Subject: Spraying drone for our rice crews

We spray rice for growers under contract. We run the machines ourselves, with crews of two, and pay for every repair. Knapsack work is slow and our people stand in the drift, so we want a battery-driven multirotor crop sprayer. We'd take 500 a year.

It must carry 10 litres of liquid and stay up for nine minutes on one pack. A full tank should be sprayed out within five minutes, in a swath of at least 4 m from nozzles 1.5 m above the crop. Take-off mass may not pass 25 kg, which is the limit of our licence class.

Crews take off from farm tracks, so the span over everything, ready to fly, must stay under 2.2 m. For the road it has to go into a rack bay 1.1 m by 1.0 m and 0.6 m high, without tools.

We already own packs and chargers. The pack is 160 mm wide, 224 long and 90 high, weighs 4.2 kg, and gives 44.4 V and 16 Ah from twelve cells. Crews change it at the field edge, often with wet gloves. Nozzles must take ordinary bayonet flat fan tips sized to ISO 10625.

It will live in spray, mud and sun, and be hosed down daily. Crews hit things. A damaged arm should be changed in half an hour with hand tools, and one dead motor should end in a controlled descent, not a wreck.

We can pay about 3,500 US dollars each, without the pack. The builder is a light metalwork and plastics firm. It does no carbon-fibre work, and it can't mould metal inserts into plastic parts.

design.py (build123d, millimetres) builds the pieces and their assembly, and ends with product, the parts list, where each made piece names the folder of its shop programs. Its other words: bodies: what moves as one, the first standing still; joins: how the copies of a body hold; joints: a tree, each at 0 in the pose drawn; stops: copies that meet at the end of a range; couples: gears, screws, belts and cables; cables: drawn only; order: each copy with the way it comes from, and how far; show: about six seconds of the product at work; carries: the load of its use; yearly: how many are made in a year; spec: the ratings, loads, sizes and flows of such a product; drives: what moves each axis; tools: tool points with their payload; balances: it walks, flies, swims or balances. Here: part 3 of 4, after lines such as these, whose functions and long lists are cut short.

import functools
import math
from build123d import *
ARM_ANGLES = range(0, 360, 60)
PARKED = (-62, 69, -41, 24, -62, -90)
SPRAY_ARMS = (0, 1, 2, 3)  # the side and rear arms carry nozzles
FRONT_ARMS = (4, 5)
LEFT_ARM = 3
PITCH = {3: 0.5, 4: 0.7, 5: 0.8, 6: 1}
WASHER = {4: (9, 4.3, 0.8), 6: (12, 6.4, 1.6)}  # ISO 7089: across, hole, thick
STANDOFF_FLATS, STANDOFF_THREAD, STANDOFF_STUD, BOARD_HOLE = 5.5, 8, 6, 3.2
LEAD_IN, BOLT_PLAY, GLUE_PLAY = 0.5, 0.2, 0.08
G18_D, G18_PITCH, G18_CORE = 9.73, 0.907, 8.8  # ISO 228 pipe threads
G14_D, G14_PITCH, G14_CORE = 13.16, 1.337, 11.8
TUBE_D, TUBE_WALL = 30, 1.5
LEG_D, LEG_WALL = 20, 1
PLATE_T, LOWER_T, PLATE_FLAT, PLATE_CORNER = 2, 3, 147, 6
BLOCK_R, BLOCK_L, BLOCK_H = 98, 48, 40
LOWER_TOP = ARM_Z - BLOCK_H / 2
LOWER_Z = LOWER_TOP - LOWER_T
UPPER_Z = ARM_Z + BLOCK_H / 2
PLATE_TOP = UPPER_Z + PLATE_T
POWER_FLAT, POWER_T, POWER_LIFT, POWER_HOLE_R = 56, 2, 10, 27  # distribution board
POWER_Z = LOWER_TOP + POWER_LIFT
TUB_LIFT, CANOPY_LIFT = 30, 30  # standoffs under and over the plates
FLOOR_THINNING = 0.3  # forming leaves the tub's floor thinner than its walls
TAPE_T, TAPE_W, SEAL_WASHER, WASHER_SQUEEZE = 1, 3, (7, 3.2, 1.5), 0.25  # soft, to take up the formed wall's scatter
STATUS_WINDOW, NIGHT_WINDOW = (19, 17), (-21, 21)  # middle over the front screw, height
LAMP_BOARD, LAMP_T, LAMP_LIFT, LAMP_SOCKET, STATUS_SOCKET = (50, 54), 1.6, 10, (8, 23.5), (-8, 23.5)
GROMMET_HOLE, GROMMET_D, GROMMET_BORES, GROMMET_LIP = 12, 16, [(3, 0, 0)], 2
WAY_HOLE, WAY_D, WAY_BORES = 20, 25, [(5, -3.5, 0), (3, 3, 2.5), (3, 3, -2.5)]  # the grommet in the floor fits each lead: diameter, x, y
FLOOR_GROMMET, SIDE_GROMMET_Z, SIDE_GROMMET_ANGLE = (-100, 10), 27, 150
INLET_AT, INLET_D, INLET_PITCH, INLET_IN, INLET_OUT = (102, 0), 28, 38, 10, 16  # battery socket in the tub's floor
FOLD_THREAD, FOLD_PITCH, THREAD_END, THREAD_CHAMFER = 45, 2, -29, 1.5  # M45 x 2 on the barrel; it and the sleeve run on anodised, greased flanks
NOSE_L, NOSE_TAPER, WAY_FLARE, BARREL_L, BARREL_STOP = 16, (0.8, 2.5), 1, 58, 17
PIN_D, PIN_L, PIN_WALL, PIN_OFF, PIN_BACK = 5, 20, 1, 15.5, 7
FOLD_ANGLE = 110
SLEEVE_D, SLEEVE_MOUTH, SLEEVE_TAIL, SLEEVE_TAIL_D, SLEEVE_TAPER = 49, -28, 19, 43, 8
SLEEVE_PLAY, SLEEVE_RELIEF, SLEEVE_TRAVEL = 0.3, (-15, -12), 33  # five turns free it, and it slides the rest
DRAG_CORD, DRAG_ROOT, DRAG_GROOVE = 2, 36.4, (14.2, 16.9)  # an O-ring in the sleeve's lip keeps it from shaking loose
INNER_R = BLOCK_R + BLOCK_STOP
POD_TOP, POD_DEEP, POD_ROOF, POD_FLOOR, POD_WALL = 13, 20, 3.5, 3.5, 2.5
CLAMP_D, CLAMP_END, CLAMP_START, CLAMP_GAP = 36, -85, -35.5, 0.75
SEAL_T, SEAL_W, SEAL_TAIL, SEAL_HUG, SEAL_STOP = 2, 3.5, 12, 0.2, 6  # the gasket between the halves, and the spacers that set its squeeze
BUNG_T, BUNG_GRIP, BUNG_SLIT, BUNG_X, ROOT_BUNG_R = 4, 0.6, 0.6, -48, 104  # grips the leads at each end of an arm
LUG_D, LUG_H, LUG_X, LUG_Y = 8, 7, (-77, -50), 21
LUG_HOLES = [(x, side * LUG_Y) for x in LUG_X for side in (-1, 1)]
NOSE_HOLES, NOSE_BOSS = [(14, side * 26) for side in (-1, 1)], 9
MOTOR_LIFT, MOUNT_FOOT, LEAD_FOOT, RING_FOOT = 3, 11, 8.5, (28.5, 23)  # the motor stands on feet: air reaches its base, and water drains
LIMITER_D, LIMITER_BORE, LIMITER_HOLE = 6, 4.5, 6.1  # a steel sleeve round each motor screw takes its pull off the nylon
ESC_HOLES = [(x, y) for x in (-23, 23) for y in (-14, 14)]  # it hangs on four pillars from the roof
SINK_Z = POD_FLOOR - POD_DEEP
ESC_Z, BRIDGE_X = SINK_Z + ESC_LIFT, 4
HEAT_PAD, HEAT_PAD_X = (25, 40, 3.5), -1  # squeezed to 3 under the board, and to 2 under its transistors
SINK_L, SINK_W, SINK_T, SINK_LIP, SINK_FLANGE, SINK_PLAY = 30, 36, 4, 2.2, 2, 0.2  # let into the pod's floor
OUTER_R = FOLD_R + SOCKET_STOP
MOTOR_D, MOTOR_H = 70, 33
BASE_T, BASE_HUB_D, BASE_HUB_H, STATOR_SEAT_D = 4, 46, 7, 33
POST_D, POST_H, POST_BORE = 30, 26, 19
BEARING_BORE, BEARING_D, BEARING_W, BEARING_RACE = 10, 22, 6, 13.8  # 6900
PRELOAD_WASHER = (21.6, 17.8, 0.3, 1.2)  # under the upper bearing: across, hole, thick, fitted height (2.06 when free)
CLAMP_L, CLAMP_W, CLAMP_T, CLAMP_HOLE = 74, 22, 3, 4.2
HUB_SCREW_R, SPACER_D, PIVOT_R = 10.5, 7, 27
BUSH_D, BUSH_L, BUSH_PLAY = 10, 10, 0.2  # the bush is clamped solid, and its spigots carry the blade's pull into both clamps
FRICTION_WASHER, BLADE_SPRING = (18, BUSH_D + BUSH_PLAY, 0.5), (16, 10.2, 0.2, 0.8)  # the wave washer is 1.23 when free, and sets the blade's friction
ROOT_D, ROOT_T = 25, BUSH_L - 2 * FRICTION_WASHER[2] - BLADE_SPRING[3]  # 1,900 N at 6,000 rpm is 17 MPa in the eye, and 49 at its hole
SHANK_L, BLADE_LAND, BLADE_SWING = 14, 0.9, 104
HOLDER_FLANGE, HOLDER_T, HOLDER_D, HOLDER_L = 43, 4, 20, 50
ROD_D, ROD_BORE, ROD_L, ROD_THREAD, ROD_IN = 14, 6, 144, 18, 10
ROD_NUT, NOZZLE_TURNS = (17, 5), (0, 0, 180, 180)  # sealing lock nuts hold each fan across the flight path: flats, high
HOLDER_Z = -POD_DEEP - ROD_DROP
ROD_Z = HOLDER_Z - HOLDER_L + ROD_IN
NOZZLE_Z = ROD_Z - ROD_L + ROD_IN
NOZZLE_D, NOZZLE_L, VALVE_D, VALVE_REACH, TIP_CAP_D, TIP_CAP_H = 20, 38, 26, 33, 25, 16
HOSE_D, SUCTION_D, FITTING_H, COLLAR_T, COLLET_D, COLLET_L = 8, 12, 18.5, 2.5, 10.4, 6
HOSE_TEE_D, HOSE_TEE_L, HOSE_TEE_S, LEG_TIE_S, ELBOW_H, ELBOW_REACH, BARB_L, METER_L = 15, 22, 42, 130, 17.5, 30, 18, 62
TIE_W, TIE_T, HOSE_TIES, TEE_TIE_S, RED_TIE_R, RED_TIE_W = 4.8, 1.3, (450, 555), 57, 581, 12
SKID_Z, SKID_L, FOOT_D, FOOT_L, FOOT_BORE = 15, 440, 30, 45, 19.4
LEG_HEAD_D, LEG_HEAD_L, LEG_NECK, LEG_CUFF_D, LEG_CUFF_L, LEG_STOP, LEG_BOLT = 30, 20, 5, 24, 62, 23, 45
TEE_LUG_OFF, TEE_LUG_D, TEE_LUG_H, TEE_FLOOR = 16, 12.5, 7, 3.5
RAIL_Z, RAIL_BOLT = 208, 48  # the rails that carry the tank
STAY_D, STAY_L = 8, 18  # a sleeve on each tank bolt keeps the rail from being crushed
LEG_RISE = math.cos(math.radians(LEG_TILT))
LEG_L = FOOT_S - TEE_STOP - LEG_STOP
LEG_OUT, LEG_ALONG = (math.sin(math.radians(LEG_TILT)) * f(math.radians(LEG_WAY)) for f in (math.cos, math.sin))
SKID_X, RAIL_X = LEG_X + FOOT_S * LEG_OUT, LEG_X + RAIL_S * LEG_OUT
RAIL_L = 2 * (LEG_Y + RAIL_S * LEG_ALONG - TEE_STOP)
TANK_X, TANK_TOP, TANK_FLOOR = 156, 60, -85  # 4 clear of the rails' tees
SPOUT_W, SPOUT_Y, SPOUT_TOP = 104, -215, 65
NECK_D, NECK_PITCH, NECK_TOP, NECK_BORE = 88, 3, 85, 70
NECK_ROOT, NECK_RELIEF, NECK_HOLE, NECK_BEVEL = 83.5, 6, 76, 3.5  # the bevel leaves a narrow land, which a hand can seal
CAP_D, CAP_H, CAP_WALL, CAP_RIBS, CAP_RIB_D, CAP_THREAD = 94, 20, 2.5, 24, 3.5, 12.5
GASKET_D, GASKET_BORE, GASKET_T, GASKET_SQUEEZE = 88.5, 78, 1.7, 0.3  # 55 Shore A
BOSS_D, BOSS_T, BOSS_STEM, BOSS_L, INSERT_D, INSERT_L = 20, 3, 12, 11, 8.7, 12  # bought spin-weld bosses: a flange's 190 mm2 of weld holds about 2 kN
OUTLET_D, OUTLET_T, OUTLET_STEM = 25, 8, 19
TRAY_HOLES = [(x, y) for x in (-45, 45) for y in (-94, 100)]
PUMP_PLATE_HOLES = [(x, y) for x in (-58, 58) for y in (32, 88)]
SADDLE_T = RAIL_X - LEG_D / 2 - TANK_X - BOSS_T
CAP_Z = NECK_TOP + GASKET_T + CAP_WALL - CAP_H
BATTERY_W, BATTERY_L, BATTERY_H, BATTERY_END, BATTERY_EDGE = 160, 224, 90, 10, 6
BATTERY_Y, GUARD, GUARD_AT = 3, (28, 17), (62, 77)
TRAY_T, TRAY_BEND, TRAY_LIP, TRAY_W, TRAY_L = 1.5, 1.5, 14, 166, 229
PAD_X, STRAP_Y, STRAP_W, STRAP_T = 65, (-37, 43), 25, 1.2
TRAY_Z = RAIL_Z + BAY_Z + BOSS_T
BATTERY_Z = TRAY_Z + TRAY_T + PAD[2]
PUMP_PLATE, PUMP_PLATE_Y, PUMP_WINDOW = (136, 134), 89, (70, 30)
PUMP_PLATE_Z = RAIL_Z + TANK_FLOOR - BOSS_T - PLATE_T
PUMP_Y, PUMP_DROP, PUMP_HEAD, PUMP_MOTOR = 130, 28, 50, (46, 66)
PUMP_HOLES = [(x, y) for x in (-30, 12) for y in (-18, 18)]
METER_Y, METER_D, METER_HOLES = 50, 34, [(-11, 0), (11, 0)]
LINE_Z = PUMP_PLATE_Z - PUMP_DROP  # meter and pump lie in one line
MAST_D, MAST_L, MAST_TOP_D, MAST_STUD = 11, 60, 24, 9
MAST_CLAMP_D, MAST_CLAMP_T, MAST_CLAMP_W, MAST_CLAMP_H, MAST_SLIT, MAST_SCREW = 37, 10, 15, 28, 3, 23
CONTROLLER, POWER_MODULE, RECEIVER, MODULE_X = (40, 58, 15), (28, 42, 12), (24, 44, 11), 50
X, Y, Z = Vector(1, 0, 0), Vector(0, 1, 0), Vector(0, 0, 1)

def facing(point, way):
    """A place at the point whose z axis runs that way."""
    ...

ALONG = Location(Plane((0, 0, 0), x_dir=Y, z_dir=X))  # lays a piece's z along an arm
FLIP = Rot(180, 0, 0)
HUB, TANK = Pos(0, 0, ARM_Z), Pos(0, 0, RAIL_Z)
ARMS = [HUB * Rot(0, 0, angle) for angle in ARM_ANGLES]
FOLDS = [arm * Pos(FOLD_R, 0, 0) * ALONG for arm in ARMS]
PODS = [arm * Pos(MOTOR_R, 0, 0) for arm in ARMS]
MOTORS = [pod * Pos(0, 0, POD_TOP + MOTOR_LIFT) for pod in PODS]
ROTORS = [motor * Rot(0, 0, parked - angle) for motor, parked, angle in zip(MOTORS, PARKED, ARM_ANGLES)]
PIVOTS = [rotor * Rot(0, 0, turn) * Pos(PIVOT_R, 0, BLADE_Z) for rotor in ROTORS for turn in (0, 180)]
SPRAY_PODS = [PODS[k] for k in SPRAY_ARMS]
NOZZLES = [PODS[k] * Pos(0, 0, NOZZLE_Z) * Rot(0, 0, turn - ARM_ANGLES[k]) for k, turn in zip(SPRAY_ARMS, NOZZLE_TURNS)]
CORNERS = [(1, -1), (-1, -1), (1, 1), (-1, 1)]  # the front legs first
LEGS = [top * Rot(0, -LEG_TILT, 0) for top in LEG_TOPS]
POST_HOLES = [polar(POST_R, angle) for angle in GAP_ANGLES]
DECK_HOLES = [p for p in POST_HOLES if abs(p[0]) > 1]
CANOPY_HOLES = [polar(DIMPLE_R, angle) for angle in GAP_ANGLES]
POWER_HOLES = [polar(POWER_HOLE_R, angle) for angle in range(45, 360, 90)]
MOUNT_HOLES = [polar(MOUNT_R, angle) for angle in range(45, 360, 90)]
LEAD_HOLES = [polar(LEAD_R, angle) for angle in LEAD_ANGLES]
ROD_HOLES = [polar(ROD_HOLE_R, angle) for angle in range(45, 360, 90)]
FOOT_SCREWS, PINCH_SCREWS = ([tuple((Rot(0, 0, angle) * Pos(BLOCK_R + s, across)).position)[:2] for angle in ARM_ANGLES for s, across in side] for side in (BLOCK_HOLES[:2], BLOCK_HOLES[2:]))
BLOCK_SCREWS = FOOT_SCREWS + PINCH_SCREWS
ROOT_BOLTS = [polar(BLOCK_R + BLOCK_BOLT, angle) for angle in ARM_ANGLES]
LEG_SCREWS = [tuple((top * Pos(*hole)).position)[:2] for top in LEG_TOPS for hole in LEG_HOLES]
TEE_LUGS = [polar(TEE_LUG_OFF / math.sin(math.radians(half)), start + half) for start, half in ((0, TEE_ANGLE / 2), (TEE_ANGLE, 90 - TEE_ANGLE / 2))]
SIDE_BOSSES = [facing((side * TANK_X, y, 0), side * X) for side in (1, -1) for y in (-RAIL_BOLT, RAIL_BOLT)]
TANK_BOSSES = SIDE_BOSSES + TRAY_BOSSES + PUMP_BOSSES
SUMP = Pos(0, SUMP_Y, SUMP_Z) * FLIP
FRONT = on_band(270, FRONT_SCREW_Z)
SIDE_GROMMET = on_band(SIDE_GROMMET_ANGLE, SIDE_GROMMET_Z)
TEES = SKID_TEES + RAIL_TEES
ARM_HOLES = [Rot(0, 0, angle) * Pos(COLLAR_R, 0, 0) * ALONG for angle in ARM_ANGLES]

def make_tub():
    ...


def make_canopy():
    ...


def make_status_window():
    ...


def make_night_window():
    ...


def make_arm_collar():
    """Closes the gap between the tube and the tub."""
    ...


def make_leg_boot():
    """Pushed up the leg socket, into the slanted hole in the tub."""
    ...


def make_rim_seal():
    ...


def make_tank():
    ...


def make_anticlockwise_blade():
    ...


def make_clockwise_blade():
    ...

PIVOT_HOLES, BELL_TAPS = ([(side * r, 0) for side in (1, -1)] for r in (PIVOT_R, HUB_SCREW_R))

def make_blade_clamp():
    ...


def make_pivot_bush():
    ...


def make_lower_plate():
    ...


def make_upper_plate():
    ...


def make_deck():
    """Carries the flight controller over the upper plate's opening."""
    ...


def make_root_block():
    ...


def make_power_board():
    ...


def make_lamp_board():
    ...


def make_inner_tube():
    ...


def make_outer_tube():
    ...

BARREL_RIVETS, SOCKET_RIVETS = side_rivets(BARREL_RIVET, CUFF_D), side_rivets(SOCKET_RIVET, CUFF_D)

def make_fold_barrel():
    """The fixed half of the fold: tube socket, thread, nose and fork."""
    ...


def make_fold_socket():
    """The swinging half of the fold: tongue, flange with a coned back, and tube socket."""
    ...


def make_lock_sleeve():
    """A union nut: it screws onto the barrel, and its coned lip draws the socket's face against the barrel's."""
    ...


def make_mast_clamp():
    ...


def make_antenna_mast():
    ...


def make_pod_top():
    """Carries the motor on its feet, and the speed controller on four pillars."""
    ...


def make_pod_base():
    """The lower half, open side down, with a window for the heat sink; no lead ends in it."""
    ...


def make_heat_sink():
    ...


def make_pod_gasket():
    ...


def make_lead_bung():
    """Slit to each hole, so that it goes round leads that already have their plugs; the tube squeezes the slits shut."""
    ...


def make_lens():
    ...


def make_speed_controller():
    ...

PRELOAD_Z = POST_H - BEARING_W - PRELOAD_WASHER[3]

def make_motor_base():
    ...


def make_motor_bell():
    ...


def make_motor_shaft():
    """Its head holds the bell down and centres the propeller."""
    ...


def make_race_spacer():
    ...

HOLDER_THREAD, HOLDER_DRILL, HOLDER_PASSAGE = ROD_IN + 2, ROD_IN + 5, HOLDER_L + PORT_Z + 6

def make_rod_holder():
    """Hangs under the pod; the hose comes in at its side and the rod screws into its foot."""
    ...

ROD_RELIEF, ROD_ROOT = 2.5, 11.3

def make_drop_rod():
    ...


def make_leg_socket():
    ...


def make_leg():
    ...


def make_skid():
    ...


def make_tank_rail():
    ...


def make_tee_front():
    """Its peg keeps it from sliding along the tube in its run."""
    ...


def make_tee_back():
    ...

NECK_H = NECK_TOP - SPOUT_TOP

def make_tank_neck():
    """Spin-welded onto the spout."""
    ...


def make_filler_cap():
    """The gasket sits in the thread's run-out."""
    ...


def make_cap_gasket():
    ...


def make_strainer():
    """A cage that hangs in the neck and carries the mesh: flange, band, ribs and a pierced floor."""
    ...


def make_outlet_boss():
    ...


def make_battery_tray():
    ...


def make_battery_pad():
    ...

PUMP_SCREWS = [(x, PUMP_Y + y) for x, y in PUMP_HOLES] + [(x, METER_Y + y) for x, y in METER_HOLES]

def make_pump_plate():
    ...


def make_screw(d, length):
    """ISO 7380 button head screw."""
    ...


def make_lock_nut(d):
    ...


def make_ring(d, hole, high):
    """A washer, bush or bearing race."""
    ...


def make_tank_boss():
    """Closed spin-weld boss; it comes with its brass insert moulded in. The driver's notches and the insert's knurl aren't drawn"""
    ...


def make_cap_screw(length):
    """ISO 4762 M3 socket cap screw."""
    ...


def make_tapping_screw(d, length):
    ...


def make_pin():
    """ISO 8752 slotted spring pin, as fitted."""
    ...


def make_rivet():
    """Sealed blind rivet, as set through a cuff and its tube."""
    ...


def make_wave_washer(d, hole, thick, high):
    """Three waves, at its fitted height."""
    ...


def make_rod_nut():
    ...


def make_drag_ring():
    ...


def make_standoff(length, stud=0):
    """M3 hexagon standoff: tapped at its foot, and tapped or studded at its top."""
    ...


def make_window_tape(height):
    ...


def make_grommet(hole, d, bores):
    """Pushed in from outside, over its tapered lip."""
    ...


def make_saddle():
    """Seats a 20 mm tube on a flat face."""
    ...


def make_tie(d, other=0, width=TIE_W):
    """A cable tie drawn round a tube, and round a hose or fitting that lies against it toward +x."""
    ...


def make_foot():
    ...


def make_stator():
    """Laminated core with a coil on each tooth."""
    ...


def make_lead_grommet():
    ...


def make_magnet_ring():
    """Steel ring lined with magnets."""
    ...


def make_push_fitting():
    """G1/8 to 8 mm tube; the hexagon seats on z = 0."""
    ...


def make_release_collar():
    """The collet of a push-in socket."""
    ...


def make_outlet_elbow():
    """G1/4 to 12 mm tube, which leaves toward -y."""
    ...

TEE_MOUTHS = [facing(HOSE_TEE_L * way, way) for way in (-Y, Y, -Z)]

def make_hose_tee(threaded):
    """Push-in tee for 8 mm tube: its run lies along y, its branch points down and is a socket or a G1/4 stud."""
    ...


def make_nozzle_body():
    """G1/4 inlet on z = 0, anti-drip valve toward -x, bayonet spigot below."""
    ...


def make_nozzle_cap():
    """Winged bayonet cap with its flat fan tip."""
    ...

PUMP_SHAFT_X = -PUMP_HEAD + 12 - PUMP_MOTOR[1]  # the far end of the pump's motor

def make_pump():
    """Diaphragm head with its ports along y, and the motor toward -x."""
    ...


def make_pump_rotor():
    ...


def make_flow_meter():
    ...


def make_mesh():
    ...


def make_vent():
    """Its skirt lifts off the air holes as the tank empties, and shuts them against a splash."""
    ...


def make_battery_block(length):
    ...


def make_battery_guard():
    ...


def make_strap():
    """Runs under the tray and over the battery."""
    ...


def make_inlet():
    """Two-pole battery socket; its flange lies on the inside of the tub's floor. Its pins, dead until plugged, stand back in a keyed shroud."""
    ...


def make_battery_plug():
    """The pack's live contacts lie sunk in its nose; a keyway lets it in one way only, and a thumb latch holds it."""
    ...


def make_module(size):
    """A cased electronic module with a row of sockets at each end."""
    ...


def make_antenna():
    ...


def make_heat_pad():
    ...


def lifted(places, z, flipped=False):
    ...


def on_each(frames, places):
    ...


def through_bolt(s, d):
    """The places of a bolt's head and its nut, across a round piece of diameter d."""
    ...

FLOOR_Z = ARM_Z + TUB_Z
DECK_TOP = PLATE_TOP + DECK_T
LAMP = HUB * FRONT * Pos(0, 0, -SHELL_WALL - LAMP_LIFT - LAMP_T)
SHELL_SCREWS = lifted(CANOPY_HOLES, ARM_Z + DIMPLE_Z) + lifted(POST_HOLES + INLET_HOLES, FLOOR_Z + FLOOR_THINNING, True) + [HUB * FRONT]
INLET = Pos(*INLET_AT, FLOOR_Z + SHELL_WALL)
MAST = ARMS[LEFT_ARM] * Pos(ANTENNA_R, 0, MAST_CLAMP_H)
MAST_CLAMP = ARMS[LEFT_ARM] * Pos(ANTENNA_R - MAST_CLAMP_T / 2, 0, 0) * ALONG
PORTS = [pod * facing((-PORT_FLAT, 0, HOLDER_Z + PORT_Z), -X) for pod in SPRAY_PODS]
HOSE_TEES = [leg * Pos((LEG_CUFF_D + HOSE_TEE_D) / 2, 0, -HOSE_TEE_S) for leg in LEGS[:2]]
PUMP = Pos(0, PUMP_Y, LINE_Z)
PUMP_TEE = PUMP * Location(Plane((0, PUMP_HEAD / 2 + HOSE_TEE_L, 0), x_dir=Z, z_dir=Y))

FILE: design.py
OUTLET = TANK * SUMP * Pos(0, 0, OUTLET_T)
NECK = TANK * Pos(0, SPOUT_Y, NECK_TOP)
CAP = TANK * Pos(0, SPOUT_Y, CAP_Z)
BATTERY = Pos(0, BATTERY_Y - BATTERY_L / 2, BATTERY_Z)
BEARINGS = on_each(MOTORS, lifted([(0, 0)], 0) + lifted([(0, 0)], POST_H - BEARING_W))
UPPER_CLAMP_Z = MOTOR_H + CLAMP_T + BUSH_L
PIVOT_SEATS = on_each(ROTORS, [place for x, y in PIVOT_HOLES for place in (Pos(x, y, MOTOR_H) * FLIP, Pos(x, y, UPPER_CLAMP_Z + CLAMP_T))])  # under and over each pivot
MOUNT_SEATS = on_each(PODS, lifted(MOUNT_HOLES, POD_TOP - POD_ROOF))

if __name__ == "__main__":
    root_block, collar, inner_tube, outer_tube = make_root_block(), make_arm_collar(), make_inner_tube(), make_outer_tube()
    barrel, socket, sleeve, pin, drag_ring = make_fold_barrel(), make_fold_socket(), make_lock_sleeve(), make_pin(), make_drag_ring()
    pod_top, pod_base, pod_gasket, lens = make_pod_top(), make_pod_base(), make_pod_gasket(), make_lens()
    controller, heat_sink, heat_pad, bung = make_speed_controller(), make_heat_sink(), make_heat_pad(), make_lead_bung()
    motor_base, stator, magnet_ring, bell, shaft, race_spacer = make_motor_base(), make_stator(), make_magnet_ring(), make_motor_bell(), make_motor_shaft(), make_race_spacer()
    blade_clamp, pivot_bush, anticlockwise, clockwise = make_blade_clamp(), make_pivot_bush(), make_anticlockwise_blade(), make_clockwise_blade()
    holder, rod, nozzle, nozzle_cap, fitting, release = make_rod_holder(), make_drop_rod(), make_nozzle_body(), make_nozzle_cap(), make_push_fitting(), make_release_collar()
    leg_socket, leg, skid, rail, tee_front, tee_back, foot = make_leg_socket(), make_leg(), make_skid(), make_tank_rail(), make_tee_front(), make_tee_back(), make_foot()
    boot, rod_nut, saddle, pad, strap, guard = make_leg_boot(), make_rod_nut(), make_saddle(), make_battery_pad(), make_strap(), make_battery_guard()
    hose_tee, arm_tie, leg_tie, tee_tie = make_hose_tee(False), make_tie(TUBE_D, HOSE_D), make_tie(LEG_D, HOSE_D), make_tie(LEG_CUFF_D, HOSE_TEE_D)
    assembly = Compound(children=[
        Pos(0, 0, LOWER_Z) * make_lower_plate(),  # Lower plate-1
        Pos(0, 0, UPPER_Z) * make_upper_plate(),  # Upper plate-1
        *[arm * Pos(BLOCK_R, 0, 0) * ALONG * root_block for arm in ARMS],  # Root block
        *[place * make_screw(3, 8) for place in lifted(BLOCK_SCREWS, LOWER_Z, True) + lifted(FOOT_SCREWS, PLATE_TOP)],  # Block screw
        *[place * make_cap_screw(35) for place in lifted(PINCH_SCREWS, PLATE_TOP)],  # Pinch screw
        *[place * make_standoff(BLOCK_H) for place in lifted(POST_HOLES, LOWER_TOP)],  # Post
        *[place * make_screw(3, 8) for place in lifted([p for p in POST_HOLES if p not in DECK_HOLES], PLATE_TOP)],  # Post screw
        Pos(0, 0, PLATE_TOP) * make_deck(),  # Deck-1
        *[place * make_screw(3, 10) for place in lifted(DECK_HOLES, DECK_TOP)],  # Deck screw
        *[place * make_standoff(POWER_LIFT) for place in lifted(POWER_HOLES, LOWER_TOP) + [LAMP * Pos(0, 0, LAMP_T)]],  # Board standoff
        *[place * make_screw(3, 6) for place in lifted(POWER_HOLES, LOWER_Z, True) + lifted(POWER_HOLES, POWER_Z + POWER_T) + [LAMP * FLIP]],  # Board screw
        Pos(0, 0, POWER_Z) * make_power_board(),  # Power board-1
        LAMP * make_lamp_board(),  # Lamp board-1
        Pos(0, 0, DECK_TOP) * make_module(CONTROLLER),  # Flight controller-1
        Pos(MODULE_X, 0, DECK_TOP) * make_module(POWER_MODULE),  # Power module-1
        Pos(-MODULE_X, 0, DECK_TOP) * make_module(RECEIVER),  # Receiver-1

        HUB * make_tub(),  # Tub-1
        *[place * make_standoff(TUB_LIFT, STANDOFF_STUD) for place in lifted(POST_HOLES, LOWER_Z - TUB_LIFT)],  # Tub standoff
        HUB * make_rim_seal(),  # Rim seal-1
        HUB * make_canopy(),  # Canopy-1
        *[place * make_standoff(CANOPY_LIFT) for place in lifted(CANOPY_HOLES, PLATE_TOP)],  # Canopy standoff
        *[place * make_screw(3, 8) for place in lifted(CANOPY_HOLES, UPPER_Z, True)],  # Standoff screw
        *[place * make_ring(*SEAL_WASHER) for place in SHELL_SCREWS],  # Sealing washer
        *[place * Pos(0, 0, SEAL_WASHER[2] - WASHER_SQUEEZE) * make_screw(3, 8) for place in SHELL_SCREWS],  # Shell screw
        HUB * FRONT * Pos(0, STATUS_WINDOW[0]) * make_window_tape(STATUS_WINDOW[1]),  # Status tape-1
        HUB * FRONT * Pos(0, STATUS_WINDOW[0], TAPE_T) * make_status_window(),  # Status window-1
        HUB * FRONT * Pos(0, NIGHT_WINDOW[0]) * make_window_tape(NIGHT_WINDOW[1]),  # Night tape-1
        HUB * FRONT * Pos(0, NIGHT_WINDOW[0], TAPE_T) * make_night_window(),  # Night window-1
        HUB * SIDE_GROMMET * make_grommet(GROMMET_HOLE, GROMMET_D, GROMMET_BORES),  # Side grommet-1
        Pos(*FLOOR_GROMMET, FLOOR_Z + FLOOR_THINNING) * FLIP * make_grommet(WAY_HOLE, WAY_D, WAY_BORES),  # Floor grommet-1
        INLET * make_inlet(),  # Battery socket-1
        INLET * Pos(0, 0, -INLET_OUT) * make_battery_plug(),  # Battery plug-1

        *[HUB * place * collar for place in ARM_HOLES],  # Arm collar
        *[arm * Pos(INNER_R, 0, 0) * ALONG * inner_tube for arm in ARMS],  # Inner tube
        *[place * make_screw(5, 10) for place in lifted(ROOT_BOLTS, PLATE_TOP)],  # Root bolt
        *[fold * barrel for fold in FOLDS],  # Fold barrel
        *[fold * socket for fold in FOLDS],  # Fold socket
        *[fold * Pos(0, 0, sum(DRAG_GROOVE) / 2) * drag_ring for fold in FOLDS],  # Drag ring
        *[fold * sleeve for fold in FOLDS],  # Lock sleeve
        *[fold * facing((PIN_OFF, -PIN_L / 2, -PIN_BACK), Y) * pin for fold in FOLDS],  # Fold pin
        *[place * make_rivet() for place in on_each(FOLDS, BARREL_RIVETS) + on_each(FOLDS, SOCKET_RIVETS)],  # Cuff rivet
        *[arm * Pos(OUTER_R, 0, 0) * ALONG * outer_tube for arm in ARMS],  # Outer tube
        MAST_CLAMP * make_mast_clamp(),  # Mast clamp-1
        MAST_CLAMP * facing((MAST_CLAMP_W / 2, -MAST_SCREW, MAST_CLAMP_T / 2), X) * make_screw(3, 16),  # Mast screw-1
        MAST * make_antenna_mast(),  # Antenna mast-1
        MAST * Pos(0, 0, MAST_L) * make_antenna(),  # Satellite antenna-1

        *[place * ALONG * bung for place in on_each(PODS, [Pos(BUNG_X, 0, 0)]) + on_each(ARMS, [Pos(ROOT_BUNG_R, 0, 0)])],  # Lead bung
        *[pod * pod_top for pod in PODS],  # Pod top
        *[pod * FLIP * pod_base for pod in PODS],  # Pod base
        *[pod * Pos(0, 0, -SEAL_T / 2) * pod_gasket for pod in PODS],  # Pod gasket
        *[place * make_ring(SEAL_STOP, BOARD_HOLE, 2 * CLAMP_GAP) for place in on_each(PODS, lifted(NOSE_HOLES, -CLAMP_GAP))],  # Gasket spacer
        *[place * make_tapping_screw(2.9, 16) for place in on_each(PODS, lifted(LUG_HOLES, LUG_H))],  # Clamp screw
        *[place * make_cap_screw(40) for place in on_each(PODS, lifted(NOSE_HOLES, -POD_DEEP, True))],  # Nose screw
        *[pod * Pos(0, 0, ESC_Z) * controller for pod in PODS],  # Speed controller
        *[place * make_tapping_screw(2.9, 8) for place in on_each(PODS, lifted(ESC_HOLES, ESC_Z, True))],  # Controller screw
        *[pod * Pos(-SINK_L / 2, 0, SINK_Z) * ALONG * heat_sink for pod in PODS],  # Heat sink
        *[pod * Pos(HEAT_PAD_X, 0, SINK_Z + SINK_FLANGE) * heat_pad for pod in PODS],  # Heat pad
        *[pod * Pos(0, 0, -POD_DEEP) * FLIP * lens for pod in SPRAY_PODS],  # Green lens
        *[PODS[k] * Pos(0, 0, -POD_DEEP) * FLIP * lens for k in FRONT_ARMS],  # Red lens

        *[motor * motor_base for motor in MOTORS],  # Motor base
        *[place * make_ring(LIMITER_D, LIMITER_BORE, POD_ROOF + MOTOR_LIFT) for place in MOUNT_SEATS],  # Screw sleeve
        *[place * FLIP * make_screw(4, 12) for place in MOUNT_SEATS],  # Motor screw
        *[place * make_lead_grommet() for place in on_each(MOTORS, lifted(LEAD_HOLES, BASE_T))],  # Lead grommet
        *[motor * stator for motor in MOTORS],  # Stator
        *[place * make_ring(BEARING_D, BEARING_RACE, BEARING_W) for place in BEARINGS],  # Bearing outer ring
        *[place * make_ring(BEARING_RACE, BEARING_BORE, BEARING_W) for place in BEARINGS],  # Bearing inner ring
        *[motor * Pos(0, 0, PRELOAD_Z) * make_wave_washer(*PRELOAD_WASHER) for motor in MOTORS],  # Preload washer
        *[rotor * Pos(0, 0, BEARING_W) * race_spacer for rotor in ROTORS],  # Race spacer
        *[rotor * shaft for rotor in ROTORS],  # Motor shaft
        *[rotor * bell for rotor in ROTORS],  # Motor bell
        *[rotor * magnet_ring for rotor in ROTORS],  # Magnet ring
        *[rotor * FLIP * make_ring(*WASHER[6]) for rotor in ROTORS],  # End washer
        *[rotor * Pos(0, 0, -WASHER[6][2]) * FLIP * make_screw(6, 10) for rotor in ROTORS],  # End screw

        *[rotor * Pos(0, 0, z) * blade_clamp for rotor in ROTORS for z in (MOTOR_H, UPPER_CLAMP_Z)],  # Blade clamp

        *[place * make_ring(SPACER_D, CLAMP_HOLE, BUSH_L) for place in on_each(ROTORS, lifted(BELL_TAPS, MOTOR_H + CLAMP_T))],  # Hub spacer
        *[place * pivot_bush for place in on_each(ROTORS, lifted(PIVOT_HOLES, MOTOR_H + CLAMP_T))],  # Pivot bush
        *[place * make_screw(4, 22) for place in on_each(ROTORS, lifted(BELL_TAPS, UPPER_CLAMP_Z + CLAMP_T))],  # Hub screw
        *[place * make_ring(*WASHER[4]) for place in PIVOT_SEATS],  # Pivot washer
        *[place * Pos(0, 0, WASHER[4][2]) * make_screw(4, 25) for place in PIVOT_SEATS[::2]],  # Pivot screw
        *[place * Pos(0, 0, WASHER[4][2]) * make_lock_nut(4) for place in PIVOT_SEATS[1::2]],  # Pivot nut
        *[place * make_wave_washer(*BLADE_SPRING) for place in on_each(ROTORS, lifted(PIVOT_HOLES, MOTOR_H + CLAMP_T))],  # Blade spring
        *[pivot * Pos(0, 0, z) * make_ring(*FRICTION_WASHER) for pivot in PIVOTS for z in (-ROOT_T / 2 - FRICTION_WASHER[2], ROOT_T / 2)],  # Friction washer
        *[pivot * anticlockwise for i, pivot in enumerate(PIVOTS) if i // 2 % 2 == 0],  # Anticlockwise blade
        *[pivot * clockwise for i, pivot in enumerate(PIVOTS) if i // 2 % 2 == 1],  # Clockwise blade

        *[pod * Pos(0, 0, HOLDER_Z) * holder for pod in SPRAY_PODS],  # Rod holder
        *[place * make_screw(3, 8) for place in on_each(SPRAY_PODS, lifted(ROD_HOLES, HOLDER_Z - HOLDER_T, True))],  # Holder screw
        *[pod * Pos(0, 0, ROD_Z) * rod for pod in SPRAY_PODS],  # Drop rod
        *[pod * Pos(0, 0, z) * rod_nut for pod in SPRAY_PODS for z in (ROD_Z - ROD_IN - ROD_NUT[1], NOZZLE_Z)],  # Rod nut
        *[place * nozzle for place in NOZZLES],  # Nozzle body
        *[place * Pos(0, 0, -NOZZLE_L) * nozzle_cap for place in NOZZLES],  # Nozzle cap
        *[port * fitting for port in PORTS],  # Push fitting
        *[port * Pos(0, 0, FITTING_H) * release for port in PORTS],  # Fitting collar
        *[ARMS[k] * Pos(r, 0, 0) * Rot(0, 90, 0) * arm_tie for k in SPRAY_ARMS for r in HOSE_TIES],  # Arm tie
        ARMS[LEFT_ARM] * Pos(RED_TIE_R, 0, 0) * Rot(0, 90, 0) * make_tie(TUBE_D, HOSE_D, RED_TIE_W),  # Marker tie-1

        *[place * leg_socket for place in LEGS],  # Leg socket
        *[place * boot for place in LEGS],  # Leg boot
        *[place * make_screw(4, 10) for place in lifted(LEG_SCREWS, LOWER_TOP)],  # Leg screw
        *[place * Pos(0, 0, -LEG_STOP - LEG_L) * leg for place in LEGS],  # Leg
        *[place * through_bolt(-LEG_BOLT, LEG_CUFF_D)[0] * make_screw(4, 30) for place in LEGS],  # Leg bolt
        *[place * through_bolt(-LEG_BOLT, LEG_CUFF_D)[1] * make_lock_nut(4) for place in LEGS],  # Leg nut
        *[Location(Plane((side * SKID_X, -SKID_L / 2, SKID_Z), x_dir=(-side * LEG_OUT, 0, LEG_RISE), z_dir=Y)) * skid for side in (1, -1)],  # Skid
        *[facing((sx * SKID_X, sy * SKID_L / 2, SKID_Z), sy * Y) * foot for sx, sy in CORNERS],  # Skid foot
        *[Location(Plane((side * RAIL_X, -RAIL_L / 2, RAIL_Z), x_dir=side * Z, z_dir=Y)) * rail for side in (1, -1)],  # Tank rail
        *[place * tee_front for place in TEES],  # Tee front
        *[place * FLIP * tee_back for place in TEES],  # Tee back
        *[place * make_tapping_screw(3.9, 16) for place in on_each(TEES, lifted(TEE_LUGS, TEE_FLOOR))],  # Tee screw
        *[place * hose_tee for place in HOSE_TEES],  # Hose tee
        *[place * release for place in on_each(HOSE_TEES, TEE_MOUTHS)],  # Tee collar
        *[place * Pos(0, 0, -TEE_TIE_S) * tee_tie for place in LEGS[:2]],  # Tee tie
        *[place * Pos(0, 0, -LEG_TIE_S) * leg_tie for place in LEGS[:2]],  # Leg tie

        TANK * make_tank(),  # Tank-1
        *[TANK * place * make_tank_boss() for place in TANK_BOSSES],  # Tank boss
        *[TANK * place * Pos(0, 0, BOSS_T - INSERT_L) * make_ring(INSERT_D, 6, INSERT_L) for place in TANK_BOSSES],  # Insert
        *[Location(Plane((side * (TANK_X + BOSS_T), y, RAIL_Z), x_dir=Y, z_dir=side * X)) * saddle for side in (1, -1) for y in (-RAIL_BOLT, RAIL_BOLT)],  # Saddle
        *[TANK * place * Pos(0, 0, BOSS_T + SADDLE_T + LEG_D - STAY_L) * make_ring(STAY_D, 6 + BOLT_PLAY, STAY_L) for place in SIDE_BOSSES],  # Rail sleeve
        *[TANK * place * Pos(0, 0, BOSS_T + SADDLE_T + LEG_D) * make_screw(6, 40) for place in SIDE_BOSSES],  # Tank bolt
        TANK * Pos(0, SPOUT_Y, SPOUT_TOP) * make_tank_neck(),  # Tank neck-1
        NECK * make_strainer(),  # Strainer-1
        NECK * make_mesh(),  # Strainer mesh-1
        CAP * make_filler_cap(),  # Filler cap-1
        NECK * Pos(0, 0, -GASKET_SQUEEZE) * make_cap_gasket(),  # Cap gasket-1
        CAP * Pos(0, 0, CAP_H) * make_vent(),  # Cap vent-1
        TANK * SUMP * make_outlet_boss(),  # Outlet boss-1
        OUTLET * make_outlet_elbow(),  # Outlet elbow-1
        Pos(0, PUMP_PLATE_Y, PUMP_PLATE_Z) * make_pump_plate(),  # Pump plate-1
        PUMP * make_pump(),  # Pump-1
        PUMP * make_pump_rotor(),  # Pump rotor-1
        Pos(0, METER_Y, LINE_Z) * make_flow_meter(),  # Flow meter-1
        *[place * make_screw(4, 12) for place in lifted(PUMP_SCREWS, PUMP_PLATE_Z + PLATE_T)],  # Pump screw
        PUMP_TEE * make_hose_tee(True),  # Pump tee-1
        *[PUMP_TEE * place * release for place in TEE_MOUTHS[:2]],  # Pump tee collar
        Pos(0, 0, TRAY_Z) * make_battery_tray(),  # Battery tray-1
        *[place * make_screw(6, 10) for place in lifted(TRAY_HOLES, TRAY_Z + TRAY_T) + lifted(PUMP_PLATE_HOLES, PUMP_PLATE_Z, True)],  # Boss screw
        *[Pos(side * PAD_X, BATTERY_Y, TRAY_Z + TRAY_T) * pad for side in (-1, 1)],  # Battery pad
        BATTERY * Pos(0, BATTERY_END, 0) * make_battery_block(BATTERY_L - BATTERY_END),  # Battery-1
        BATTERY * make_battery_block(BATTERY_END),  # Battery face-1
        *[BATTERY * Pos(side * GUARD_AT[0], 0, GUARD_AT[1]) * guard for side in (-1, 1)],  # Battery guard
        *[Pos(0, y, TRAY_Z) * strap for y in STRAP_Y],  # Battery strap
    ])


# ================================================================ Product: pieces
def made(name, material, finish, **more):
    return {name: {"folder": name.lower().replace(" ", "_"), "material": material, "finish": finish, **more}}


def bought(names, sold_as, finish, material=None, grams=None, **more):
    entry = {"bought": sold_as, "finish": finish, **({"material": material, "grams": grams} if material else {}), **more}
    return dict.fromkeys(names.split(", "), entry)


def thread(male, d, start, end, pitch=None):
    return {"male": male, "d": d, "pitch": pitch or PITCH[d], "from": list(start), "to": list(end)}


def axial(male, d, z0, z1, pitch=None):
    return thread(male, d, (0, 0, z0), (0, 0, z1), pitch)


def standoff_threads(length, stud=0):
    deep = min(STANDOFF_THREAD, length / 2)
    return [axial(False, 3, 0, deep), axial(True, 3, length, length + stud) if stud else axial(False, 3, length, length - deep)]


ALUMINIUM, STRONG_ALLOY, BLACK, NYLON, STEEL, YELLOW = "aluminium 6061-T6", "aluminium 7075-T6", "#1b1b1e anodised aluminium", "PA6-GF30", "stainless steel", "#f7cb2d plastic"
FITTING_8, TEE_8, STUD_TEE = "push-in fitting G1/8, 8 mm tube, straight, 10 bar", "push-in union tee, 8 mm tube, 10 bar", "push-in branch tee G1/4, 8 mm tube, 10 bar"
NOZZLE = "spray nozzle, G1/4 inlet, anti-drip valve, bayonet cap and flat fan tip 110-015"
MOTOR_KIT = "frameless brushless outrunner motor 6215, wound stator and magnet ring, 24 slots, 28 poles, 160 KV, 48 V 40 A"
PUMP_UNIT = "brushless diaphragm pump with motor driver, 48 V 60 W, 5 L/min, 3.5 bar"
WELD_BOSS = "closed spin-weld boss for polyethylene tanks, HDPE with moulded-in brass insert M6 x 12"
BATTERY_UNIT = "lithium polymer battery pack 12S 44.4 V 16000 mAh 15C, with protection board and thermistor"
PIECES = {
    **made("Lower plate", ALUMINIUM, BLACK), **made("Upper plate", ALUMINIUM, BLACK), **made("Deck", "phenolic laminate", "black plastic"), **made("Root block", ALUMINIUM, BLACK),
    **made("Power board", "FR4", "green"), **made("Lamp board", "FR4", "green"), **made("Speed controller", "FR4", "green"),
    **made("Tub", "ASA", YELLOW), **made("Canopy", "ASA", YELLOW), **made("Arm collar", "rubber EPDM", "black rubber"), **made("Leg boot", "rubber EPDM", "black rubber"),
    **made("Status window", "acrylic", "#9aa5a8 plastic"), **made("Night window", "acrylic", "#9aa5a8 plastic"),
    **made("Inner tube", ALUMINIUM, BLACK), **made("Outer tube", ALUMINIUM, BLACK), **made("Fold socket", ALUMINIUM, BLACK),
    **made("Fold barrel", ALUMINIUM, BLACK, threads=[axial(True, FOLD_THREAD, -NOSE_L, THREAD_END, FOLD_PITCH)]),
    **made("Lock sleeve", ALUMINIUM, BLACK, threads=[axial(False, FOLD_THREAD, SLEEVE_MOUTH, SLEEVE_RELIEF[0], FOLD_PITCH)]),
    **made("Mast clamp", ALUMINIUM, BLACK, threads=[thread(False, 5, (0, MAST_CLAMP_H, MAST_CLAMP_T / 2), (0, TUBE_D / 2, MAST_CLAMP_T / 2))]),
    **made("Antenna mast", ALUMINIUM, BLACK, threads=[axial(True, 5, -MAST_STUD, -2)]),
    **made("Pod top", NYLON, "black plastic"), **made("Pod base", NYLON, "black plastic"), **made("Heat sink", "aluminium 6063-T6", BLACK), **made("Pod gasket", "rubber EPDM", "black rubber"),
    **made("Lead bung", "rubber EPDM", "black rubber"),
    **made("Green lens", "PC", "#19c97a plastic", folder="lens"), **made("Red lens", "PC", "#f0442e plastic", folder="lens"),
    **made("Motor base", ALUMINIUM, BLACK), **made("Motor bell", ALUMINIUM, BLACK), **made("Motor shaft", "stainless steel 303", STEEL), **made("Race spacer", ALUMINIUM, "aluminium"),
    **made("Blade clamp", STRONG_ALLOY, BLACK), **made("Pivot bush", "stainless steel 303", STEEL), **made("Anticlockwise blade", NYLON, "#45474f plastic"), **made("Clockwise blade", NYLON, "#45474f plastic"),
    **made("Rod holder", ALUMINIUM, BLACK, threads=[axial(False, G14_D, -HOLDER_L, HOLDER_THREAD - HOLDER_L, G14_PITCH)]),
    **made("Drop rod", ALUMINIUM, BLACK, threads=[axial(True, G14_D, 0, ROD_RELIEF - ROD_THREAD, G14_PITCH), axial(True, G14_D, -ROD_L, ROD_THREAD - ROD_RELIEF - ROD_L, G14_PITCH)]),
    **made("Leg socket", ALUMINIUM, BLACK), **made("Leg", ALUMINIUM, BLACK), **made("Skid", ALUMINIUM, BLACK), **made("Tank rail", ALUMINIUM, BLACK),
    **made("Tee front", NYLON, "black plastic"), **made("Tee back", NYLON, "black plastic"),
    **made("Tank", "HDPE", "white plastic"), **made("Tank neck", "HDPE", "white plastic", threads=[axial(True, NECK_D, NECK_H, NECK_RELIEF, NECK_PITCH)]),
    **made("Filler cap", "PP", "black plastic", threads=[axial(False, NECK_D, 0, CAP_THREAD, NECK_PITCH)]),
    **made("Cap gasket", "rubber FKM", "black rubber"), **made("Strainer", "PP", "black plastic"), **made("Outlet boss", "HDPE", "white plastic"),
    **made("Battery tray", "aluminium 5052-H32", BLACK), **made("Battery pad", "rubber EPDM", "black rubber"), **made("Pump plate", ALUMINIUM, BLACK),

    **bought("Board screw", "ISO7380 M3x6", STEEL), **bought("Block screw, Post screw, Standoff screw, Shell screw, Holder screw", "ISO7380 M3x8", STEEL),
    **bought("Deck screw", "ISO7380 M3x10", STEEL), **bought("Mast screw", "ISO7380 M3x16", STEEL), **bought("Pinch screw", "ISO4762 M3x35", STEEL), **bought("Nose screw", "ISO4762 M3x40", STEEL),
    **bought("Leg screw", "ISO7380 M4x10", STEEL), **bought("Motor screw, Pump screw", "ISO7380 M4x12", STEEL), **bought("Hub screw", "ISO7380 M4x22", STEEL),
    **bought("Pivot screw", "ISO7380 M4x25", STEEL), **bought("Leg bolt", "ISO7380 M4x30", STEEL),
    **bought("Root bolt", "ISO7380 M5x10", STEEL), **bought("End screw, Boss screw", "ISO7380 M6x10", STEEL), **bought("Tank bolt", "ISO7380 M6x40", STEEL),
    **bought("Controller screw", "TAPPING 2.9x8", STEEL), **bought("Clamp screw", "TAPPING 2.9x16", STEEL), **bought("Tee screw", "TAPPING 3.9x16", STEEL),
    **bought("Pivot nut, Leg nut", "ISO10511 M4", STEEL), **bought("Pivot washer", "ISO7089 M4", STEEL), **bought("End washer", "ISO7089 M6", STEEL),
    **bought("Fold pin", "slotted spring pin ISO 8752 5 x 20, heavy duty, stainless", STEEL, "stainless spring steel 301", 1.8), **bought("Drag ring", "ORING 33x2", "black rubber"),
    **bought("Cuff rivet", "blind rivet 3.2 x 6, dome, aluminium, closed end, grip 1.5 to 3.5", "aluminium", "aluminium AlMg5", 0.35, set=True),
    **bought("Preload washer", "wave spring washer for bearing 608, 21.6 x 17.8 x 0.3, 30 N", "bright steel", "spring steel", 0.28, flexible=True),
    **bought("Blade spring", "wave spring washer 16 x 10.2 x 0.2, 30 N, stainless", STEEL, "stainless spring steel 301", 0.19, flexible=True),
    **bought("Screw sleeve", "compression limiter, plain round spacer M4 x 6.5, outside 6, stainless", STEEL, "stainless steel", 0.63),
    **bought("Rod nut", "sealing lock nut G1/4 with PTFE ring, hexagon 17, 5 thick, aluminium", BLACK, "aluminium", 1.6, threads=[axial(False, G14_D, 0, ROD_NUT[1], G14_PITCH)]),
    **bought("Tank boss", WELD_BOSS, "white plastic", "HDPE", 1.4), **bought("Insert", WELD_BOSS, "brass", "brass", 3.2, threads=[axial(False, 6, INSERT_L, 0)]),
    **bought("Bearing outer ring, Bearing inner ring", "BEARING 6900", "steel"),
    **bought("Post", "hexagon standoff M3 x 40, female-female, aluminium", "#b3202a paint", "aluminium", 2.6, threads=standoff_threads(BLOCK_H)),
    **bought("Canopy standoff", "hexagon standoff M3 x 30, female-female, aluminium", "#b3202a paint", "aluminium", 1.8, threads=standoff_threads(CANOPY_LIFT)),
    **bought("Tub standoff", "male-female hexagon standoff M3 x 30 + 6, aluminium", "#b3202a paint", "aluminium", 2.1, threads=standoff_threads(TUB_LIFT, STANDOFF_STUD)),
    **bought("Board standoff", "hexagon standoff M3 x 10, female-female, brass", "brass", "brass", 1.6, threads=standoff_threads(POWER_LIFT)),
    **bought("Hub spacer", "round spacer M4 x 10, plain, outside 7, stainless", STEEL, "stainless steel", 1.9), **bought("Friction washer", "nylon shim washer 10.2 x 18 x 0.5", "white plastic", "nylon", 0.1),
    **bought("Rail sleeve", "round spacer M6 x 18, plain, outside 8, stainless", STEEL, "stainless steel", 2.9),
    **bought("Gasket spacer", "aluminium round spacer M3 x 1.5, plain, outside 6", "aluminium", "aluminium", 0.08),
    **bought("Saddle", "saddle washer M6 for 20 mm tube", "black plastic", "nylon", 2), **bought("Skid foot", "rubber ferrule for 20 mm tube", "black rubber", "rubber", 21),
    **bought("Sealing washer", "EPDM sealing washer M3, 3.2 x 7 x 1.5", "black rubber", "rubber", 0.05),
    **bought("Status tape, Night tape", "double-sided acrylic foam tape, 1 mm, 3 wide", "#9aa5a8 plastic", "foam", 0.3),
    **bought("Rim seal", "self-adhesive closed-cell EPDM sponge strip, 2.5 x 4, 1 m", "black rubber", "foam", 1.5),
    **bought("Lead grommet", "silicone sleeve grommet, hole 4.5, bore 3", "black rubber", "silicone", 0.06),
    **bought("Side grommet", "tapered push-in grommet, EPDM, split, hole 12, bore 3", "black rubber", "rubber", 0.8, flexible=True),
    **bought("Floor grommet", "tapered push-in grommet for three leads, EPDM, split, hole 20, bores 5, 3 and 3", "black rubber", "rubber", 2.6, flexible=True),
    **bought("Arm tie, Leg tie, Tee tie", "UV-stabilised nylon hose tie, 4.8 wide, 200 long", "black plastic", "pa66", 1.2, flexible=True), **bought("Marker tie", "nylon hose tie, 12 wide, 200 long", "#c4233c plastic", "pa66", 3, flexible=True),
    **bought("Battery strap", "hook-and-loop strap 25 x 600", "black fabric", "webbing", 14, flexible=True),
    **bought("Stator", MOTOR_KIT, "copper", "electrical steel and copper", 175),
    **bought("Magnet ring", MOTOR_KIT, "black paint", "steel and neodymium", 90),
    **bought("Heat pad", "soft silicone thermal gap pad 40 x 25 x 3.5, 6 W/mK", "#8fb4d9 plastic", "silicone", 10),
    **bought("Push fitting", FITTING_8, "black plastic", "pom", 5, threads=[axial(True, G18_D, 0, -6, G18_PITCH)]), **bought("Fitting collar", FITTING_8, "#1f5fe0 plastic", "pom", 0.4),
    **bought("Hose tee", TEE_8, "black plastic", "pbt", 11), **bought("Tee collar", TEE_8, "#1f5fe0 plastic", "pom", 0.4),
    **bought("Pump tee", STUD_TEE, "black plastic", "pbt", 18, threads=[axial(True, G14_D, -HOSE_TEE_L, -HOSE_TEE_L - 7, G14_PITCH)]), **bought("Pump tee collar", STUD_TEE, "#1f5fe0 plastic", "pom", 0.4),
    **bought("Outlet elbow", "push-in elbow G1/4, 12 mm tube, 10 bar", "black plastic", "pbt", 22, threads=[axial(True, G14_D, 0, -7, G14_PITCH)]),
    **bought("Nozzle body", NOZZLE, "black plastic", "pom", 24, threads=[axial(False, G14_D, 0, -ROD_IN - 2, G14_PITCH)]), **bought("Nozzle cap", NOZZLE, "#17b978 plastic", "pom", 7),
    **bought("Pump", PUMP_UNIT, "black plastic", "nylon and aluminium", 255, threads=[*(thread(False, 4, (x, y, PUMP_DROP), (x, y, PUMP_DROP - 11)) for x, y in PUMP_HOLES), thread(False, G14_D, (0, PUMP_HEAD / 2, 0), (0, PUMP_HEAD / 2 - 9, 0), G14_PITCH)]),
    **bought("Pump rotor", PUMP_UNIT, "steel", "steel", 85),
    **bought("Flow meter", "turbine flow meter 0.3 to 6 L/min, Hall sensor, 5 V", "white plastic", "pom", 45, threads=[thread(False, 4, (x, y, PUMP_DROP), (x, y, PUMP_DROP - 11)) for x, y in METER_HOLES]),
    **bought("Strainer mesh", "stainless filter mesh cup, 50 mesh, 65 x 47", STEEL, "stainless steel", 6), **bought("Cap vent", "umbrella vent valve 12 mm, FKM", "black rubber", "rubber", 0.3, flexible=True),
    **bought("Battery", BATTERY_UNIT, "#23262a plastic", "lithium polymer cells", 4120), **bought("Battery face", BATTERY_UNIT, "#f1f2f6 plastic", "abs", 76), **bought("Battery guard", BATTERY_UNIT, "#a3a3a6 plastic", "abs", 2),
    **bought("Battery socket", "polarised two-pole panel socket, shrouded 7 mm pins, anti-spark, 150 A steady, 250 A peak", "black plastic", "nylon and brass", 34, threads=[thread(False, 3, (0, side * INLET_PITCH / 2, 0), (0, side * INLET_PITCH / 2, 6)) for side in (-1, 1)]),
    **bought("Battery plug", "polarised two-pole cable plug with latch, recessed 7 mm female contacts, anti-spark, 150 A steady, 250 A peak", "black plastic", "nylon and brass", 30),
    **bought("Flight controller", "flight controller with inertial sensors and barometer, 5 V 2 W", "#30333a plastic", "aluminium", 70),
    **bought("Power module", "power module, 18 to 60 V in, 5 V 3 A and 12 V 1 A out, fused", "#30333a plastic", "aluminium", 35),
    **bought("Receiver", "radio receiver 2.4 GHz, 5 V 0.5 W", "black plastic", "abs", 14), **bought("Satellite antenna", "GNSS receiver with compass, 5 V 0.5 W", "white plastic", "abs", 34),
}


# ================================================================ Product: bodies, joins and joints
def one(name, k=0):
    return f"{name}-{k + 1}"


def some(name, k, count):
    """The copies that belong to the k-th arm, leg or tee, of which each has count."""
    return [one(name, k * count + i) for i in range(count)]


def every(name, count):
    return some(name, 0, count)


def blade(k, i):
    return one("Clockwise blade" if k % 2 else "Anticlockwise blade", k // 2 * 2 + i)


def lens_of(k):
    return one("Green lens", k) if k in SPRAY_ARMS else one("Red lens", FRONT_ARMS.index(k))


def spot(place, x=0, y=0, z=0):
    return [round(v, 3) for v in (place * Pos(x, y, z)).position]


def heading(place, way):
    return [round(v, 6) for v in (place * Pos(way)).position - place.position]


SIX = range(len(ARMS))
ARM_NAMES = ("Fold socket", "Outer tube", "Lead bung", "Pod top", "Pod base", "Pod gasket", "Speed controller", "Heat sink", "Heat pad", "Motor base", "Stator", "Preload washer")
ARM_SETS = {"Clamp screw": 4, "Nose screw": 2, "Gasket spacer": 2, "Controller screw": 4, "Screw sleeve": 4, "Motor screw": 4, "Lead grommet": 3, "Bearing outer ring": 2}
SPRAY_SETS = {"Rod holder": 1, "Holder screw": 4, "Drop rod": 1, "Rod nut": 2, "Nozzle body": 1, "Nozzle cap": 1, "Push fitting": 1, "Fitting collar": 1, "Arm tie": len(HOSE_TIES)}
ROTOR_SETS = {"Bearing inner ring": 2, "Race spacer": 1, "Motor shaft": 1, "Motor bell": 1, "Magnet ring": 1, "End washer": 1, "End screw": 1, "Blade clamp": 2,
              "Hub spacer": 2, "Pivot bush": 2, "Hub screw": 2, "Pivot screw": 2, "Pivot nut": 2, "Pivot washer": 4, "Blade spring": 2, "Friction washer": 4}
BODIES = {"frame": ["Lower plate-1"], "cap": ["Filler cap-1", "Cap gasket-1", "Cap vent-1"], "pump rotor": ["Pump rotor-1"]}
# Machine screws without a lock nut get thread locker, and the G threads sealant; product lists that only for the rotors' end screws
JOINS = [
    *([one(name), "Deck-1", "glue"] for name in ("Flight controller", "Power module", "Receiver")), ["Satellite antenna-1", "Antenna mast-1", "glue"],  # foam tape, which peels off
    ["Mast clamp-1", one("Inner tube", LEFT_ARM), "clamp"],
    *([f"{lamp} tape-1", other, "glue"] for lamp in ("Status", "Night") for other in ("Tub-1", f"{lamp} window-1")),
    ["Side grommet-1", "Tub-1", "snap"], ["Floor grommet-1", "Tub-1", "snap"], ["Cap vent-1", "Filler cap-1", "snap"],
    ["Battery plug-1", "Battery socket-1", "snap"], ["Rim seal-1", "Tub-1", "glue"], *([one("Leg boot", i), one("Leg socket", i), "press"] for i in range(4)),
    *([name, "Tank-1", "weld"] for name in [*every("Tank boss", len(TANK_BOSSES)), "Outlet boss-1", "Tank neck-1"]),
    ["Strainer mesh-1", "Strainer-1", "press"],  # it only wedges in the cage's taper, and comes out to be rinsed
    ["Cap gasket-1", "Filler cap-1", "press"],  # sprung in behind the cap's thread
    ["Battery face-1", "Battery-1", "glue"], *([name, "Battery face-1", "glue"] for name in every("Battery guard", 2)),  # parts of the pack's own case
    *([name, "Battery tray-1", "glue"] for name in every("Battery pad", 2)),
    *([name, held, "tie"] for name in every("Battery strap", 2) for held in ("Battery tray-1", "Battery-1")),  # drawn through a buckle and shut by hook and loop
    *([name, one("Hose tee", i), "press"] for i in range(2) for name in some("Tee collar", i, 3)),  # captive collets of the bought tee
    *([one("Skid foot", i), one("Skid", i % 2), "press"] for i in range(4)),
    *([one(half, i + 4 * row), tube, "clamp"] for row, bar in enumerate(("Skid", "Tank rail")) for i in range(4) for half in ("Tee front", "Tee back") for tube in (one("Leg", i), one(bar, i % 2))),
    *([one(tie, i), one(held, i), "tie"] for i in range(2) for tie, held in (("Tee tie", "Leg socket"), ("Tee tie", "Hose tee"), ("Leg tie", "Leg"))),
    *([name, one("Outer tube", k), "tie"] for k in SPRAY_ARMS for name in some("Arm tie", k, len(HOSE_TIES))), ["Marker tie-1", one("Outer tube", LEFT_ARM), "tie"],
]
JOINTS = [
    {"name": "pump", "type": "hinge", "on": "frame", "moves": "pump rotor", "at": spot(PUMP, PUMP_SHAFT_X / 2), "axis": [1, 0, 0]},
    {"name": "cap", "type": "screw", "on": "frame", "moves": "cap", "at": spot(NECK), "axis": [0, 0, 1], "pitch": NECK_PITCH, "range": [0, 360 * 7], "comes_out": True},
]
STOPS, COUPLES = [], []
SPIN = [1 - 2 * (k % 2) for k in SIX]  # anticlockwise and clockwise in turn
STOWED = {}  # each hub across its arm, both blades laid along it
for k, n in zip(SIX, range(1, 7)):
    STOWED |= {f"rotor {n}": SPIN[k] * (ARM_ANGLES[k] + 90 - PARKED[k]) % 360, f"blade {n}a": 90, f"blade {n}b": -90}
UNSCREWED = 360 * SLEEVE_TRAVEL / FOLD_PITCH
for k, n in zip(SIX, range(1, 7)):
    following = n % 6 + 1
    BODIES[f"arm {n}"] = [*(one(name, k) for name in ARM_NAMES), *some("Cuff rivet", k + 6, 2), lens_of(k), *(c for name, count in ARM_SETS.items() for c in some(name, k, count)),
                          *(c for name, count in SPRAY_SETS.items() if k in SPRAY_ARMS for c in some(name, k, count)), *(["Marker tie-1"] if k == LEFT_ARM else [])]
    BODIES[f"sleeve {n}"] = [one("Lock sleeve", k), one("Drag ring", k)]
    BODIES[f"rotor {n}"] = [c for name, count in ROTOR_SETS.items() for c in some(name, k, count)]
    JOINS += [[one(a, k), one(b, k), how] for a, b, how in (
        ("Root block", "Inner tube", "clamp"), ("Fold barrel", "Inner tube", "glue"), ("Fold socket", "Outer tube", "glue"),
        ("Arm collar", "Inner tube", "press"), ("Fold pin", "Fold barrel", "press"), ("Pod top", "Outer tube", "clamp"), ("Pod base", "Outer tube", "clamp"), ("Heat sink", "Pod base", "glue"),
        ("Lead bung", "Outer tube", "press"), ("Stator", "Motor base", "glue"), ("Magnet ring", "Motor bell", "glue"), ("Motor shaft", "Motor bell", "press"), ("End screw", "Motor shaft", "glue"))]
    JOINS.append([one("Heat pad", k), one("Heat sink", k), "glue"])  # only tacky; the board holds it down
    JOINS.append([one("Motor base", k), one("Pod top", k), "glue"])  # a film of silicone on the feet seals the roof's holes; the screws hold
    JOINS += [[lens_of(k), one("Pod base", k), "glue"], [one("Lead bung", k + 6), one("Inner tube", k), "press"],
              *([name, one("Motor base", k), "press"] for name in [one("Bearing outer ring", 2 * k), *some("Lead grommet", k, 3)])]
    JOINTS += [  # the arms fold together, each behind the next; the sleeve locks the open arm, and the spring pin's drag holds a folded one
        {"name": f"fold {n}", "type": "hinge", "on": "frame", "moves": f"arm {n}", "at": spot(FOLDS[k], PIN_OFF, 0, -PIN_BACK), "axis": [0, 0, 1], "range": [0, FOLD_ANGLE],
         "after": {**STOWED, f"lock {n}.turn": UNSCREWED, f"lock {following}.turn": UNSCREWED, f"fold {following}": 75}, "holds_by": [one("Fold pin", k), one("Fold socket", k)]},
        {"name": f"lock {n}", "type": "turn-slide", "on": f"arm {n}", "moves": f"sleeve {n}", "at": spot(FOLDS[k]), "axis": heading(ARMS[k], X), "range": {"slide": [0, SLEEVE_TRAVEL], "turn": [0, UNSCREWED]},
         "holds_by": [one("Drag ring", k), one("Fold socket", k)]},
        {"name": f"rotor {n}", "type": "hinge", "on": f"arm {n}", "moves": f"rotor {n}", "at": spot(MOTORS[k], z=POST_H / 2), "axis": [0, 0, SPIN[k]]},
    ]
    STOPS += [{"joint": f"fold {n}", "at": end, "between": [one("Fold socket", k), one("Fold barrel", k)]} for end in (0, FOLD_ANGLE)]
    STOPS += [{"joint": f"lock {n}.slide", "at": end, "between": [one("Lock sleeve", k), stop]} for end, stop in ((0, one("Fold socket", k)), (SLEEVE_TRAVEL, one("Cuff rivet", 2 * (k + 6))))]
    COUPLES.append({"follows": f"lock {n}.slide", "drive": f"lock {n}.turn", "ratio": FOLD_PITCH / 360, "between": [one("Fold barrel", k), one("Lock sleeve", k)]})
    for i, side in enumerate("ab"):
        name = f"blade {n}{side}"
        BODIES[name] = [blade(k, i)]
        JOINTS.append({"name": name, "type": "hinge", "on": f"rotor {n}", "moves": name, "at": spot(PIVOTS[2 * k + i]), "axis": [0, 0, 1], "range": [-BLADE_SWING, BLADE_SWING],
                       "holds_by": [one("Friction washer", 4 * k + 2 * i + 1), blade(k, i)]})
        STOPS += [{"joint": name, "at": end, "between": [blade(k, i), one("Hub spacer", 2 * k + i)]} for end in (-BLADE_SWING, BLADE_SWING)]


# ================================================================ Product: order of assembly
def put(names, way=None, travel=60, **more):
    return {"put": [names] if isinstance(names, str) else list(names), **({"from": list(way), "travel": travel} if way is not None else {}), **more}


def group(name, steps, way, travel):
    return [{"group": name, "steps": steps}, put("@" + name, way, travel)]


def propeller_steps(k):
    friction, plain = some("Friction washer", k, 4), some("Pivot washer", k, 4)
    return [put(one("Blade clamp", 2 * k)), put(plain[::2], -Z, 10), put(some("Pivot screw", k, 2), -Z, 30), put(some("Hub spacer", k, 2) + some("Pivot bush", k, 2), Z, 30), put(some("Blade spring", k, 2), Z, 30),
            put(friction[::2], Z, 30), put([blade(k, 0), blade(k, 1)], Z, 30), put(friction[1::2], Z, 30), put(one("Blade clamp", 2 * k + 1), Z, 30), put(plain[1::2], Z, 20), put(some("Pivot nut", k, 2), Z, 20)]


def motor_steps(k):
    lower, upper = ([one("Bearing outer ring", 2 * k + i), one("Bearing inner ring", 2 * k + i)] for i in (0, 1))
    return [put(one("Motor base", k)), put(some("Lead grommet", k, 3), Z, 30), put(one("Stator", k), Z, 30), put(lower, -Z, 20), put(one("Race spacer", k), Z, 40), put(one("Preload washer", k), Z, 20), put(upper, Z, 20),
            *group(f"bell {k + 1}", [put(one("Motor bell", k)), put(one("Motor shaft", k), Z, 50), put(one("Magnet ring", k), -Z, 40)], Z, 50),
            put(one("End washer", k), -Z, 10), put(one("End screw", k), -Z, 20), put(one("Pod top", k), -Z, 30), put(some("Screw sleeve", k, 4), -Z, 30), put(some("Motor screw", k, 4), -Z, 30)]
